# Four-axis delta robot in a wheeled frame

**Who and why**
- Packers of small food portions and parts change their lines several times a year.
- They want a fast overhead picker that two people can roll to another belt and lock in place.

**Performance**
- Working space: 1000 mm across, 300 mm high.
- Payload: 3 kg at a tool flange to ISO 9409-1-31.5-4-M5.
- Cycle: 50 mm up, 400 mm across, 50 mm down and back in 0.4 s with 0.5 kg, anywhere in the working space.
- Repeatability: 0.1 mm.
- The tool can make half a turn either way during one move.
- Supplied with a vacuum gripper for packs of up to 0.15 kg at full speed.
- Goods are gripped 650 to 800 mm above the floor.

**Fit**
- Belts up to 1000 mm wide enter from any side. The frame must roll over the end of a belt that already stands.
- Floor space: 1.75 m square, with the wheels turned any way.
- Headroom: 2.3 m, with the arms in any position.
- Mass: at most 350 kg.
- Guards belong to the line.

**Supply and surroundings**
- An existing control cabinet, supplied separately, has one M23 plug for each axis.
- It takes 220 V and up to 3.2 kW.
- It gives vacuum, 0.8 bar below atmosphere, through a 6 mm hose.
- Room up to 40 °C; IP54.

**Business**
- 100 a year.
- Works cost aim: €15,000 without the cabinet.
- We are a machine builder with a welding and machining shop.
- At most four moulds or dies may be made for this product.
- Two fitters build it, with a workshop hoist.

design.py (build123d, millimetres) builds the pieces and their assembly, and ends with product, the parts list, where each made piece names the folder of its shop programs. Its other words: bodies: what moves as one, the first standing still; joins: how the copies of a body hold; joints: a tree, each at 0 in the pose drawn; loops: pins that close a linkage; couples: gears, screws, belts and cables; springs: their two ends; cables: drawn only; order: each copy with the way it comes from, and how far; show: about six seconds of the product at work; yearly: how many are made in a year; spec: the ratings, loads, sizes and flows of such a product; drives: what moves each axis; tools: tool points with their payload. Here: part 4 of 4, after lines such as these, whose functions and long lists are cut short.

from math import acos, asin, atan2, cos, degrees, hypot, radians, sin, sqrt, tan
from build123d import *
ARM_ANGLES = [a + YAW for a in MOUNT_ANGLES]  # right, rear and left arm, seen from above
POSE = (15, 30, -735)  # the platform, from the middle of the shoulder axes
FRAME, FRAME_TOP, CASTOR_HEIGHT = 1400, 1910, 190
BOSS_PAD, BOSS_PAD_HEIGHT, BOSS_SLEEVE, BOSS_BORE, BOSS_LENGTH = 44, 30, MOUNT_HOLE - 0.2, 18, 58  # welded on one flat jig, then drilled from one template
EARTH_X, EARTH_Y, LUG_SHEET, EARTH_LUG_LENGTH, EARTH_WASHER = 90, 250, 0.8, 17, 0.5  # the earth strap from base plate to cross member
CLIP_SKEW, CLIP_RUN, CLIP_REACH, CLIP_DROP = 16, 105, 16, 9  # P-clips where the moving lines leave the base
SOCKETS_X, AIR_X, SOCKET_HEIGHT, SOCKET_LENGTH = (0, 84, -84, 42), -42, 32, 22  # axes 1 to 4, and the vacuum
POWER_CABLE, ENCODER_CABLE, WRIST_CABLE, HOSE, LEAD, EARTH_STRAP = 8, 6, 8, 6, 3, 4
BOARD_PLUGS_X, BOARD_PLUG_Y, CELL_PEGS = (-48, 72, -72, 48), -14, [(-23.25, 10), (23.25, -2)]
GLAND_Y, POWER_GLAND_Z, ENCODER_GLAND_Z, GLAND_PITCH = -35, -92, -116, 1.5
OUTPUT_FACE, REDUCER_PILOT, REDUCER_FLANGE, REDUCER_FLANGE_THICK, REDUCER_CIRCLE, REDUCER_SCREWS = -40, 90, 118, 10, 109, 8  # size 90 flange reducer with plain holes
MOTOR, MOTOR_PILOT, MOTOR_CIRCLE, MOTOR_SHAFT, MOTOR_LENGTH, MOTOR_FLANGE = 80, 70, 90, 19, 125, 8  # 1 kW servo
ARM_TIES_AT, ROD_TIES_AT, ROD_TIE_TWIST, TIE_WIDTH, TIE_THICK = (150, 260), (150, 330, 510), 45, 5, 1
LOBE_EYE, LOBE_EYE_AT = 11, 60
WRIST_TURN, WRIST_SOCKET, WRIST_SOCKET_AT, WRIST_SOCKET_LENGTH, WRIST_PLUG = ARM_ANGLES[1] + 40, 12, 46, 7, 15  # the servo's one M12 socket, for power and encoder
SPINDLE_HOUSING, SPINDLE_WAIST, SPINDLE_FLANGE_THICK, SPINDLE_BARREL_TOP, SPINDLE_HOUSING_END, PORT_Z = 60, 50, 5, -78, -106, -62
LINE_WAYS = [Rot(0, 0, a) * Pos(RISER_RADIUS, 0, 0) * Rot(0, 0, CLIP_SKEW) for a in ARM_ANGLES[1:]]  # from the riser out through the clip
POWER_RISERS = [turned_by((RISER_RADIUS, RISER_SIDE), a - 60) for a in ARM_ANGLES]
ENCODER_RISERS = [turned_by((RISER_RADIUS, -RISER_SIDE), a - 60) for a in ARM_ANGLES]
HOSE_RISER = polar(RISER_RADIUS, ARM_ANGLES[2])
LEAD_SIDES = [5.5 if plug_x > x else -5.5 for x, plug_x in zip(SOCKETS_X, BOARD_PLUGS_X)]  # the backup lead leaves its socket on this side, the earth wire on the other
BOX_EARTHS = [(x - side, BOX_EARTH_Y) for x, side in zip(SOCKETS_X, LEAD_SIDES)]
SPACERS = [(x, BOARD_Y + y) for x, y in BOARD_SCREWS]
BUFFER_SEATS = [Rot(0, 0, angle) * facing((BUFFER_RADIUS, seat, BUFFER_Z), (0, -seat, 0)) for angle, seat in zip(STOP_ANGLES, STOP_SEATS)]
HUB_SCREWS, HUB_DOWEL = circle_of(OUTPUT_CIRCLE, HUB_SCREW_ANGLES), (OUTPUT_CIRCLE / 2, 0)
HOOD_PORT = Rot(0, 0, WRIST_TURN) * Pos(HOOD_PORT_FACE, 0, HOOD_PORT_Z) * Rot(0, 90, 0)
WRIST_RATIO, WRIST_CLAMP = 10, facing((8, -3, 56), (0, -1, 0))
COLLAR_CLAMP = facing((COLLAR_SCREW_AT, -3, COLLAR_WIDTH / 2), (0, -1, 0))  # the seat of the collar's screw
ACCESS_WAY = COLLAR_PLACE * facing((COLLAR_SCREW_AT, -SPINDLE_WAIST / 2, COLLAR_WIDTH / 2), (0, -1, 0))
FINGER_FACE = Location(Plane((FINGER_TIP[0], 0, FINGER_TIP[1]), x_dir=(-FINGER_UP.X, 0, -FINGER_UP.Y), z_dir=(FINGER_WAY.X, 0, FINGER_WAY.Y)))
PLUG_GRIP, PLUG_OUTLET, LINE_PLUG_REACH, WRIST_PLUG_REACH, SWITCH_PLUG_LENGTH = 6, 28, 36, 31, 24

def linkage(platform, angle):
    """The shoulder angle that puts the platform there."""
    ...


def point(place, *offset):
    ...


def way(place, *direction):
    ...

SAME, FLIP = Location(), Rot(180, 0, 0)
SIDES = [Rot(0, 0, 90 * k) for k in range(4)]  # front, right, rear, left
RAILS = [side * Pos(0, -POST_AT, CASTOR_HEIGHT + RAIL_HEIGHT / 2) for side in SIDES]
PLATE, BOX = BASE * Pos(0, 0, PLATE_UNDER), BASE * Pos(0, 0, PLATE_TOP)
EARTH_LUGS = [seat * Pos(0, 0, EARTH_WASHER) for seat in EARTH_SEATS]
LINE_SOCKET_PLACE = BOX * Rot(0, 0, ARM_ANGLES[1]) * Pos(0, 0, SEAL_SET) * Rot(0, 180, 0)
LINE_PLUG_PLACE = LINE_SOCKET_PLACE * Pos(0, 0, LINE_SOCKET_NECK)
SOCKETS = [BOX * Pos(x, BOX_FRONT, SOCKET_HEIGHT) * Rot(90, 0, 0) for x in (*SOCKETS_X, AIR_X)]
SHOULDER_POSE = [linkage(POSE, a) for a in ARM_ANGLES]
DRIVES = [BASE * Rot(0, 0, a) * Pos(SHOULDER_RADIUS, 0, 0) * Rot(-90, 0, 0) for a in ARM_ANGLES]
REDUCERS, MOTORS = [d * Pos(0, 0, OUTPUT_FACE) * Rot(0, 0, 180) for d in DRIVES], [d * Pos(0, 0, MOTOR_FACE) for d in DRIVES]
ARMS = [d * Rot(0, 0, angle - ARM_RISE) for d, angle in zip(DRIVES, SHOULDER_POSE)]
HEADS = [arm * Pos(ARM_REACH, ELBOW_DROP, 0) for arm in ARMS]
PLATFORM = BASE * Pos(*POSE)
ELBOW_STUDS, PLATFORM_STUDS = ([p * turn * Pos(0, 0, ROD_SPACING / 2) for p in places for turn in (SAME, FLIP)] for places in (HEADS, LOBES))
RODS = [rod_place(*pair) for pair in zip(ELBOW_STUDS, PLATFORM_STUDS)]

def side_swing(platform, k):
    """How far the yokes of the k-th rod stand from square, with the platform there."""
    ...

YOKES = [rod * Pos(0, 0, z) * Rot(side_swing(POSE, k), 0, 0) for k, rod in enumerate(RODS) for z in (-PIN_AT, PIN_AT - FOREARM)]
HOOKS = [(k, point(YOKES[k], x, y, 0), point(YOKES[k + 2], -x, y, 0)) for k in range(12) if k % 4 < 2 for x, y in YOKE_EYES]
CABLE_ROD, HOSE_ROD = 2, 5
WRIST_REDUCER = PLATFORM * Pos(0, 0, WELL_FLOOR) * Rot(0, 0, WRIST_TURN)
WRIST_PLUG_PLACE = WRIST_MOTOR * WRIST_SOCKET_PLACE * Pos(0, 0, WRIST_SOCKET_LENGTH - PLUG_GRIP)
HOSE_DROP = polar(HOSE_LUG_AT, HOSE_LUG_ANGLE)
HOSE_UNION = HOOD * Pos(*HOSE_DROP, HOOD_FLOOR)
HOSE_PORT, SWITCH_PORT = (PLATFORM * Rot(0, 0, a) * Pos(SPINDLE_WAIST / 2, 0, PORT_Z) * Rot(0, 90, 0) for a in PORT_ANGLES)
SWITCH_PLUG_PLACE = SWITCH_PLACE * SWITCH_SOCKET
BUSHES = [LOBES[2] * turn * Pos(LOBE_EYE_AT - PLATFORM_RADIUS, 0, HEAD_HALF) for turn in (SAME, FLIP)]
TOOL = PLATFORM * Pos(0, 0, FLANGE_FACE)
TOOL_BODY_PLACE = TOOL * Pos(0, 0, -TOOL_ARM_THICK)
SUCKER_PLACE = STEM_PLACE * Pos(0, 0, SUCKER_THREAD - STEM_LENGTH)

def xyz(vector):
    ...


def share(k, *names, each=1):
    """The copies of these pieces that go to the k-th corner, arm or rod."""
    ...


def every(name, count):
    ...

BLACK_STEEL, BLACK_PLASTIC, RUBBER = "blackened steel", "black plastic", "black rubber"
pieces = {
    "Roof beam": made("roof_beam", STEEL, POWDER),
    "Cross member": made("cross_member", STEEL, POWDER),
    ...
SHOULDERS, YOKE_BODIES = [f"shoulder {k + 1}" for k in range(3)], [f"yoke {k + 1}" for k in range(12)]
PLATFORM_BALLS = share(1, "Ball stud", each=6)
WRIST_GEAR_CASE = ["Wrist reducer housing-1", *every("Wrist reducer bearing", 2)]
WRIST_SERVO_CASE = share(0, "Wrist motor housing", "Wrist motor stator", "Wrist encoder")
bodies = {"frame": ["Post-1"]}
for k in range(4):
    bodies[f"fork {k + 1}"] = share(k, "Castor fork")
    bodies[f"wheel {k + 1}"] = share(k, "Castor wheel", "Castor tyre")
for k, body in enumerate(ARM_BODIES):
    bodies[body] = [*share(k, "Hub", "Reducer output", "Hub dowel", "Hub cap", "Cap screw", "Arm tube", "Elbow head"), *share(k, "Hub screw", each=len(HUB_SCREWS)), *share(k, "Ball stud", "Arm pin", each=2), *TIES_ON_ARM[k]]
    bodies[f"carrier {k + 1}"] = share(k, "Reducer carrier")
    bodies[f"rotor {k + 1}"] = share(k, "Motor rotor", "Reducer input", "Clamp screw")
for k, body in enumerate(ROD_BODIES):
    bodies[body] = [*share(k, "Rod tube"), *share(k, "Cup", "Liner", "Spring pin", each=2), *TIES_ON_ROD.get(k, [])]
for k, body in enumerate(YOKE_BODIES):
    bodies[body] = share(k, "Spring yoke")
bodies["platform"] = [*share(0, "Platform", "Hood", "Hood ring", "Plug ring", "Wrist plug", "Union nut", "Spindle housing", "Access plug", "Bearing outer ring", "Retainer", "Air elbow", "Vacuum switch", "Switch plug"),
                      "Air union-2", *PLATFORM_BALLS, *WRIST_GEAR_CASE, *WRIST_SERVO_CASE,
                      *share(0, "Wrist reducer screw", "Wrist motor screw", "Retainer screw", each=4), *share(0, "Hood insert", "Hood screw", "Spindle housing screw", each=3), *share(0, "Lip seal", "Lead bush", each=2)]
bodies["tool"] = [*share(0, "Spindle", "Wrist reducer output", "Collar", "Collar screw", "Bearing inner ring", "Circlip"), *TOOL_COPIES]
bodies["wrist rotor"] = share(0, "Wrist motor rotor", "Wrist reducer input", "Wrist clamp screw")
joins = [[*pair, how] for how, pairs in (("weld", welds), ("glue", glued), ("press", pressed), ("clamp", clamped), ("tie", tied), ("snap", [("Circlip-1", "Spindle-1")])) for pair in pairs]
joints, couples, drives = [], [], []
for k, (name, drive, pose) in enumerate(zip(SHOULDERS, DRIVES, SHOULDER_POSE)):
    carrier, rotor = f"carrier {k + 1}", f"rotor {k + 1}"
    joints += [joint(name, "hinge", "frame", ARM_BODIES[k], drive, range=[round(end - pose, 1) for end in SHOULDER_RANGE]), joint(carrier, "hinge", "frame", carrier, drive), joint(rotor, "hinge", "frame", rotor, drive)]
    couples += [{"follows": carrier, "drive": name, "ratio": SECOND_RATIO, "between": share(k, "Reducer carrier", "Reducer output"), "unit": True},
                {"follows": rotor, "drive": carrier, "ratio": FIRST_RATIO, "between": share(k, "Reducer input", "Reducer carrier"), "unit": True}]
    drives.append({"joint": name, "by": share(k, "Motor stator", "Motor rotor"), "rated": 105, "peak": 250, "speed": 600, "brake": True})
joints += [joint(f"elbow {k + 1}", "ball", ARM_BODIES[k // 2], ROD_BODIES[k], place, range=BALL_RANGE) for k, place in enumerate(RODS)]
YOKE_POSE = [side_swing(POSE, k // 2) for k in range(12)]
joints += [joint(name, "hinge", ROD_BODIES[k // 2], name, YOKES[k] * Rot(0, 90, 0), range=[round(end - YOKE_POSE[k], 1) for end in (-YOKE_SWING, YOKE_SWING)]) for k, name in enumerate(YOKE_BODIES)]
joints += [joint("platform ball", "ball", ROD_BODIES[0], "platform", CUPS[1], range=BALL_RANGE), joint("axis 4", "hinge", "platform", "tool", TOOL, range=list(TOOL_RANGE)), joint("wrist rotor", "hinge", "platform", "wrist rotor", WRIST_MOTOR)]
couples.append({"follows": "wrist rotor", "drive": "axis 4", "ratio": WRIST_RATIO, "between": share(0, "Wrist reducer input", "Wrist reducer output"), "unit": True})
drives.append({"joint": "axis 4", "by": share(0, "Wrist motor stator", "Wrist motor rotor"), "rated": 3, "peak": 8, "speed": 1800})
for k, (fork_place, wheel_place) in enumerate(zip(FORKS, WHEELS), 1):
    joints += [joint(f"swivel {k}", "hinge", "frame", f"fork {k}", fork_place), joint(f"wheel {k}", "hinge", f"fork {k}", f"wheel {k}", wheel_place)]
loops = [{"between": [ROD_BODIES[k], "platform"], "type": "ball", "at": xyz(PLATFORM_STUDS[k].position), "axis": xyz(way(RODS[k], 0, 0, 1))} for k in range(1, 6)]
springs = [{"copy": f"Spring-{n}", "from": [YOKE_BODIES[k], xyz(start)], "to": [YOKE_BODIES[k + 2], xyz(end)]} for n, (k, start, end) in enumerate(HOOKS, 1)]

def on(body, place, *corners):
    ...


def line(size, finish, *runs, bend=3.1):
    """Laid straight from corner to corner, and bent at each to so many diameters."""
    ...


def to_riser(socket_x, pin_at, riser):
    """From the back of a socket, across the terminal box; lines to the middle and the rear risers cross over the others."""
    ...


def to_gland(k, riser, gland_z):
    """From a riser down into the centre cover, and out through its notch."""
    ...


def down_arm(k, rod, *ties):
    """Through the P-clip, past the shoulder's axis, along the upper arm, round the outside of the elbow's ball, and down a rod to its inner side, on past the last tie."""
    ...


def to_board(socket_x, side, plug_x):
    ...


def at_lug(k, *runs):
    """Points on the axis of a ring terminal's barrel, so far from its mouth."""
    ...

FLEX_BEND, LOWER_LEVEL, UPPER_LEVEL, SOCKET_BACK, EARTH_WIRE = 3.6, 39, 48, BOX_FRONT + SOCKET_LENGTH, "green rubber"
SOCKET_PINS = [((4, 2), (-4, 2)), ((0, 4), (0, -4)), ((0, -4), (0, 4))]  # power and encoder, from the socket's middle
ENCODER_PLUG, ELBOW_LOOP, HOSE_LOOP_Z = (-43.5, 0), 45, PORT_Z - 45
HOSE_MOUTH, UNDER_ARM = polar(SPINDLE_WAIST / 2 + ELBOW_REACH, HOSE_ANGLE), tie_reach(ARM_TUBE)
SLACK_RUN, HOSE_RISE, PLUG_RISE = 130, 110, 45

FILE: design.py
CABLE_ARCH = (-PLUG_OUTLET - 160, 30, WRIST_PLUG_REACH - 20)  # leans aside, clear of the rods where they stand upright
cables = []
for k, (power_pin, encoder_pin) in enumerate(SOCKET_PINS):
    cables += [line(POWER_CABLE, RUBBER, to_riser(SOCKETS_X[k], power_pin, POWER_RISERS[k]), to_gland(k, POWER_RISERS[k], POWER_GLAND_Z),
                    on("frame", DRIVES[k], (-55, GLAND_Y, POWER_GLAND_Z), (0, -53, POWER_GLAND_Z)), on("frame", MOTORS[k], (0, -50, -20))),
               line(ENCODER_CABLE, RUBBER, to_riser(SOCKETS_X[k], encoder_pin, ENCODER_RISERS[k]), to_gland(k, ENCODER_RISERS[k], ENCODER_GLAND_Z),
                    on("frame", DRIVES[k], (-46, GLAND_Y, ENCODER_GLAND_Z)), on("frame", MOTORS[k], (-46, GLAND_Y, -15), (*ENCODER_PLUG, -90), (*ENCODER_PLUG, -MOTOR_LENGTH - 7)))]
cables += [line(LEAD, "red rubber", to_board(*sizes)) for sizes in zip(SOCKETS_X, LEAD_SIDES, BOARD_PLUGS_X)]
cables += [line(LEAD, EARTH_WIRE, on("frame", BOX, *[(x, SOCKET_BACK + run, SOCKET_HEIGHT - 3.5) for run in (0, 8)]), at_lug(k, 8, 0)) for k, (x, _) in enumerate(BOX_EARTHS)]
cables += [
    line(EARTH_STRAP, EARTH_WIRE, at_lug(4, 0, 12), at_lug(5, 12, 0)),
    line(EARTH_STRAP, EARTH_WIRE, at_lug(6, 0, 20), on("frame", EARTH_LUGS[6], (EARTH_LUG_LENGTH + 85, 0, BOSS_PAD_HEIGHT)), at_lug(7, 30, 0)),
    line(WRIST_CABLE, RUBBER, to_riser(SOCKETS_X[3], (-1, 2), (0, 0)), on("frame", LINE_SOCKET_PLACE, (0, 0, -13))),
    line(WRIST_CABLE, RUBBER, on("frame", LINE_PLUG_PLACE, *[(-PLUG_OUTLET - run, 0, LINE_PLUG_REACH) for run in (0, 10)]), down_arm(1, CABLE_ROD),
         on("platform", WRIST_PLUG_PLACE, CABLE_ARCH, *[(-PLUG_OUTLET - run, 0, WRIST_PLUG_REACH) for run in (PLUG_RISE, 0)]), bend=FLEX_BEND),
    line(LEAD, RUBBER, on("platform", SWITCH_PLUG_PLACE, *[(0, 0, SWITCH_PLUG_LENGTH + run) for run in (0, 14)]),
         on("platform", PLATFORM * Rot(0, 0, ARM_ANGLES[2]), (LOBE_EYE_AT, 46, 0), (LOBE_EYE_AT, -40, 0), (12, -60, 0)), on("platform", WRIST_PLUG_PLACE, (55, 0, 40), (25, 0, WRIST_PLUG_REACH), (WRIST_PLUG / 2, 0, WRIST_PLUG_REACH))),
    line(HOSE, BLACK_PLASTIC, on("frame", SOCKETS[-1], (0, 0, -5)), to_riser(AIR_X, (0, 0), HOSE_RISER)[1:], on("frame", PLATE * LINE_WAYS[1], (0, 0, -3 * CLIP_DROP)),
         down_arm(2, HOSE_ROD, (ARM_TIES_AT[0] + 12, 0, UNDER_ARM), (ARM_TIES_AT[0] + 37, UNDER_ARM, UNDER_ARM), (ARM_TIES_AT[1] - 37, UNDER_ARM, -UNDER_ARM), (ARM_TIES_AT[1] - 12, 0, -UNDER_ARM)),
         on("platform", HOSE_UNION, (0, 0, HOSE_RISE), (0, 0, 0))),
    line(HOSE, BLACK_PLASTIC, on("platform", HOSE_UNION, (0, 0, -5)), on("platform", PLATFORM, (*HOSE_DROP, HOSE_LOOP_Z), (*HOSE_MOUTH, HOSE_LOOP_Z), (*HOSE_MOUTH, PORT_Z - 5))),
]


# ---------------------------------------------------------------- order of assembly
# The fixed cables go through glands, seal and floor with their crimped contacts, which then click into the sockets; lid and covers follow. A stand holds the wrist until its rods are on
def put(names, travel, place=SAME, toward=(0, 0, 1)):
    """These come in from that way of the place."""
    return {"put": [names] if isinstance(names, str) else names, "from": xyz(way(place, *toward)), "travel": travel}


def group(name, first, *steps):
    return {"group": name, "steps": [{"put": [first]}, *steps]}


def earthing(k):
    return [put(name, 45, EARTH_LUGS[k]) for name in share(k, "Earth washer", "Earth lug", "Earth screw")]


BELOW, OUT, IN = (0, 0, -1), (1, 0, 0), (-1, 0, 0)
order = [{"put": ["Post-1", "Post-2", "Post-3", "Post-4"]}, put(every("Foot plate", 4), 30, toward=BELOW), put(every("Rail lug", 8), 30),
         *[put(name, 120) for name in (*every("Roof beam", 4), "Cross member-1")], put(every("Hanger", 2), 70), put(["Left brace-1", "Right brace-1"], 70), put(every("Mount boss", 3), 80, toward=BELOW)]
order += [put(share(k, "Gusset", "Cleat"), 130, place, (0, -1, 0)) for k, place in enumerate(SIDES)]
for k, place in enumerate(RAILS):
    order += [group(f"rail {k + 1}", f"Bottom rail-{k + 1}", put(share(k, "Rail sleeve", each=4), 90)), put(f"@rail {k + 1}", 100, toward=BELOW),
              put(share(k, "Lug washer", each=4), 20), put(share(k, "Rail bolt", each=4), 130), *[put(share(k, name, each=4), 40, toward=BELOW) for name in ("Rail washer", "Rail nut")]]
order += [put(share(k, "Castor stem", "Castor fork", "Castor wheel", "Castor tyre"), 40, toward=BELOW) for k in range(4)]

for k, place in enumerate(DRIVES):
    reducer = [*share(k, "Reducer housing", "Reducer seal", "Input bearing", "Reducer output", "Reducer carrier", "Reducer input"), *share(k, "Output bearing", each=2)]
    motor = share(k, "Motor housing", "Motor stator", "Motor rotor", "Motor front bearing", "Motor rear bearing", "Motor brake", "Motor encoder")
    order.append(group(f"drive {k + 1}", f"Drive housing-{k + 1}", put(reducer, 130, place, BELOW), put(share(k, "Reducer screw", each=REDUCER_SCREWS), 110, place, BELOW),
                       *[put(name, 15, place * seat) for name, seat in zip(share(k, "Stop buffer", each=2), BUFFER_SEATS)], *[put(name, 20, place, BELOW) for name in share(k, "Heat pad", "Motor plate")],
                       put(motor, 45, place, BELOW), put(share(k, "Motor screw", each=4), 160, place, BELOW), put(share(k, "Clamp screw"), 90, place, (0, 1, 0)),
                       put(share(k, "Clamp plug"), 15, place, (0, 1, 0)), put(share(k, "Power gland", "Encoder gland"), 20, place, IN), put(share(k, "Hot sign"), 20, place, OUT)))
order += [group("box", "Terminal box-1", put([*every("Axis socket", 4), "Air union-1"], 25, toward=(0, -1, 0)), put("Line socket-1", 20, toward=BELOW),
                put(every("Board spacer", len(SPACERS)), 50), put("Battery board-1", 50), put(every("Board screw", len(SPACERS)), 50)),
          group("base", "Base plate-1", put(every("Housing dowel", 6), 30, toward=BELOW), *[put(f"@drive {k + 1}", 30, toward=BELOW) for k in range(3)], put(every("Housing screw", 12), 140, toward=BELOW),
                put("Cable seal-1", 20), put("@box", 20), put(every("Sealing washer", 4), 50), put(every("Box screw", 4), 70), *[step for k in range(6) for step in earthing(k)],
                put("Lid gasket-1", 20), put("Lid-1", 20), put(every("Lid screw", 8), 20), put("Line plug-1", 30, toward=BELOW),
                *[step for k, place in enumerate(MOTORS) for step in (put(share(k, "Motor cover"), 160, place, BELOW), put(share(k, "Cover screw", each=4), 60, place, BELOW))],
                put(["Cable clip-1", "Hose clip-1"], 20, toward=BELOW), put(every("Clip screw", 2), 20, toward=BELOW), put("Centre cover-1", 150, toward=BELOW), put(every("Centre cover screw", 3), 110, toward=BELOW)),
          put("@base", 160, toward=BELOW), put(every("Mount washer", 3), 20), put(every("Mount bolt", 3), 100), *earthing(6), *earthing(7)]

for k, (place, head_place) in enumerate(zip(ARMS, HEADS)):
    studs = share(k, "Ball stud", each=2)
    order += [group(f"upper arm {k + 1}", f"Hub-{k + 1}", put(share(k, "Arm tube"), 50, place, OUT), put(share(k, "Elbow head"), 50, place, OUT),
                    put(share(k, "Arm pin", each=2), 55, place), put(studs[0], 25, head_place), put(studs[1], 25, head_place, BELOW)),
              put(share(k, "Hub dowel"), 20, place), put(f"@upper arm {k + 1}", 30, place), put(share(k, "Hub screw", each=len(HUB_SCREWS)), 85, place),
              put(share(k, "Hub cap"), 20, place), put(share(k, "Cap screw"), 70, place)]

order += [group("spindle", "Spindle-1", put("Retainer-1", 90), put(share(0, "Bearing inner ring", "Bearing outer ring"), 80), put("Circlip-1", 70)),
          group("spindle unit", "Spindle housing-1", put("Lip seal-1", 40), put("Lip seal-2", 50, toward=BELOW), put("@spindle", 90, toward=BELOW), put(every("Retainer screw", 4), 35, toward=BELOW), put("Collar-1", 25)),
          group("hood", "Hood-1", put(every("Hood insert", 3), 15, toward=BELOW), put("Hood ring-1", 10, toward=BELOW), put("Plug ring-1", 10, HOOD_PORT), put("Air union-2", 20), put("Union nut-1", 15, toward=BELOW)),
          group("tool", "Tool arm-1", put("Tool dowel-1", 35), put("Tool ring-1", 10), put("Channel plug-1", 15, toward=OUT), put("Tool body-1", 15, toward=BELOW),
                put("Blade-1", 10, TOOL_BODY_PLACE * FINGER_FACE), put(every("Blade screw", 2), 20, TOOL_BODY_PLACE * FINGER_FACE),
                put("Stem-1", 15, toward=BELOW), put("Stem nut-1", 100, toward=BELOW), put(["Sucker fitting-1", "Sucker-1"], 15, toward=BELOW)),
          group("wrist", "Platform-1", *[put(name, 25, place) for name, place in zip(PLATFORM_BALLS, PLATFORM_STUDS)],
                put([*WRIST_GEAR_CASE, "Wrist reducer output-1", "Wrist reducer input-1"], 75), put(every("Wrist reducer screw", 4), 25, toward=BELOW),
                put([*WRIST_SERVO_CASE, "Wrist motor rotor-1"], 35), put(every("Wrist motor screw", 4), 90), put("Wrist clamp screw-1", 35, WRIST_REDUCER * WRIST_CLAMP), put("@hood", 110),
                put("@spindle unit", 30, toward=BELOW), put(every("Spindle housing screw", 3), 90, toward=BELOW), put(every("Hood screw", 3), 100, toward=BELOW),
                put("Collar screw-1", 35, COLLAR_CLAMP), put("Access plug-1", 10, ACCESS_WAY), put("Air elbow-1", 15, HOSE_PORT), put("Vacuum switch-1", 15, SWITCH_PORT),
                put("Wrist plug-1", 20, WRIST_PLUG_PLACE), put("Switch plug-1", 10), *[put(name, 10, place) for name, place in zip(every("Lead bush", 2), BUSHES)],
                put("@tool", 20, toward=BELOW), put(every("Tool screw", 4), 80, toward=BELOW)),
          put("@wrist", 50, toward=BELOW)]

for k, place in enumerate(RODS):
    cups, liners, yokes, pins = (share(k, name, each=2) for name in ("Cup", "Liner", "Spring yoke", "Spring pin"))
    order += [group(f"forearm {k + 1}", f"Rod tube-{k + 1}", put(cups[0], 30, place), put(cups[1], 30, place, BELOW), put(liners, 15, place, (0, -1, 0)), put(yokes, 20, place, (0, -1, 0)), put(pins, 30, place, OUT)),
              put(f"@forearm {k + 1}", 15, place, (0, 1, 0))]
order += [put(f"Spring-{n + 1}", 20, YOKES[k], IN if n % 2 else OUT) for n, (k, _, _) in enumerate(HOOKS)]
order.append({"put": [*every("Arm tie", 4), *every("Rod tie", 6)], "in_place": "tied"})


def go(x, y, z, turn, seconds):
    shoulders = {name: round(linkage((x, y, z), angle) - pose, 1) for name, angle, pose in zip(SHOULDERS, ARM_ANGLES, SHOULDER_POSE)}
    yokes = {name: round(side_swing((x, y, z), k // 2) - YOKE_POSE[k], 1) for k, name in enumerate(YOKE_BODIES)}
    return {"move": {**shoulders, **yokes, "axis 4": turn}, "seconds": seconds}


CARRY, PICK = -760, -880
STATIONS = [(-380, -120, -90), (360, 140, 90), (-120, 380, -150), (140, -360, 150)]  # x, y and the tool's turn
show = [step for x, y, turn in STATIONS for step in (go(x, y, CARRY, turn, 0.7), go(x, y, PICK, turn, 0.3), go(x, y, CARRY, turn, 0.3))] + [go(*POSE, 0, 0.7)]

ROBOT_GRAMS, FRAME_GRAMS = 72000, 215000
product = {
    "name": "Four-axis delta robot in a frame",
    "yearly": 100,
    "pieces": pieces,
    "bodies": bodies,
    "joins": joins,
    "joints": joints,
    "loops": loops,
    "couples": couples,
    "springs": springs,
    "drives": drives,
    # The robot is rated at its flange. The 50 mm cup fitted is for light goods: it grips with 81 N, which with a factor of 2 is 2 kg at 5 m/s2, 0.45 kg in the 0.4 s cycle and 0.18 kg with a half turn in it.
    "tools": [{"on": "Spindle-1", "at": xyz(TOOL.position), "payload_kg": 3}],
    "cables": cables,
    "order": order,
    "show": show,
    "spec": {"grams": ROBOT_GRAMS + FRAME_GRAMS, "size": [FRAME, FRAME, None], "volts": 220, "watts": 3200, "ip": 54,
             "flows": [{"of": "air", "bar": 0.8, "in": xyz(point(SUCKER_PLACE, 0, 0, -17)), "out": xyz(point(HOSE_PORT, 0, 0, 5)), "bore": 3}]},  # it goes on through the hose to the union
}
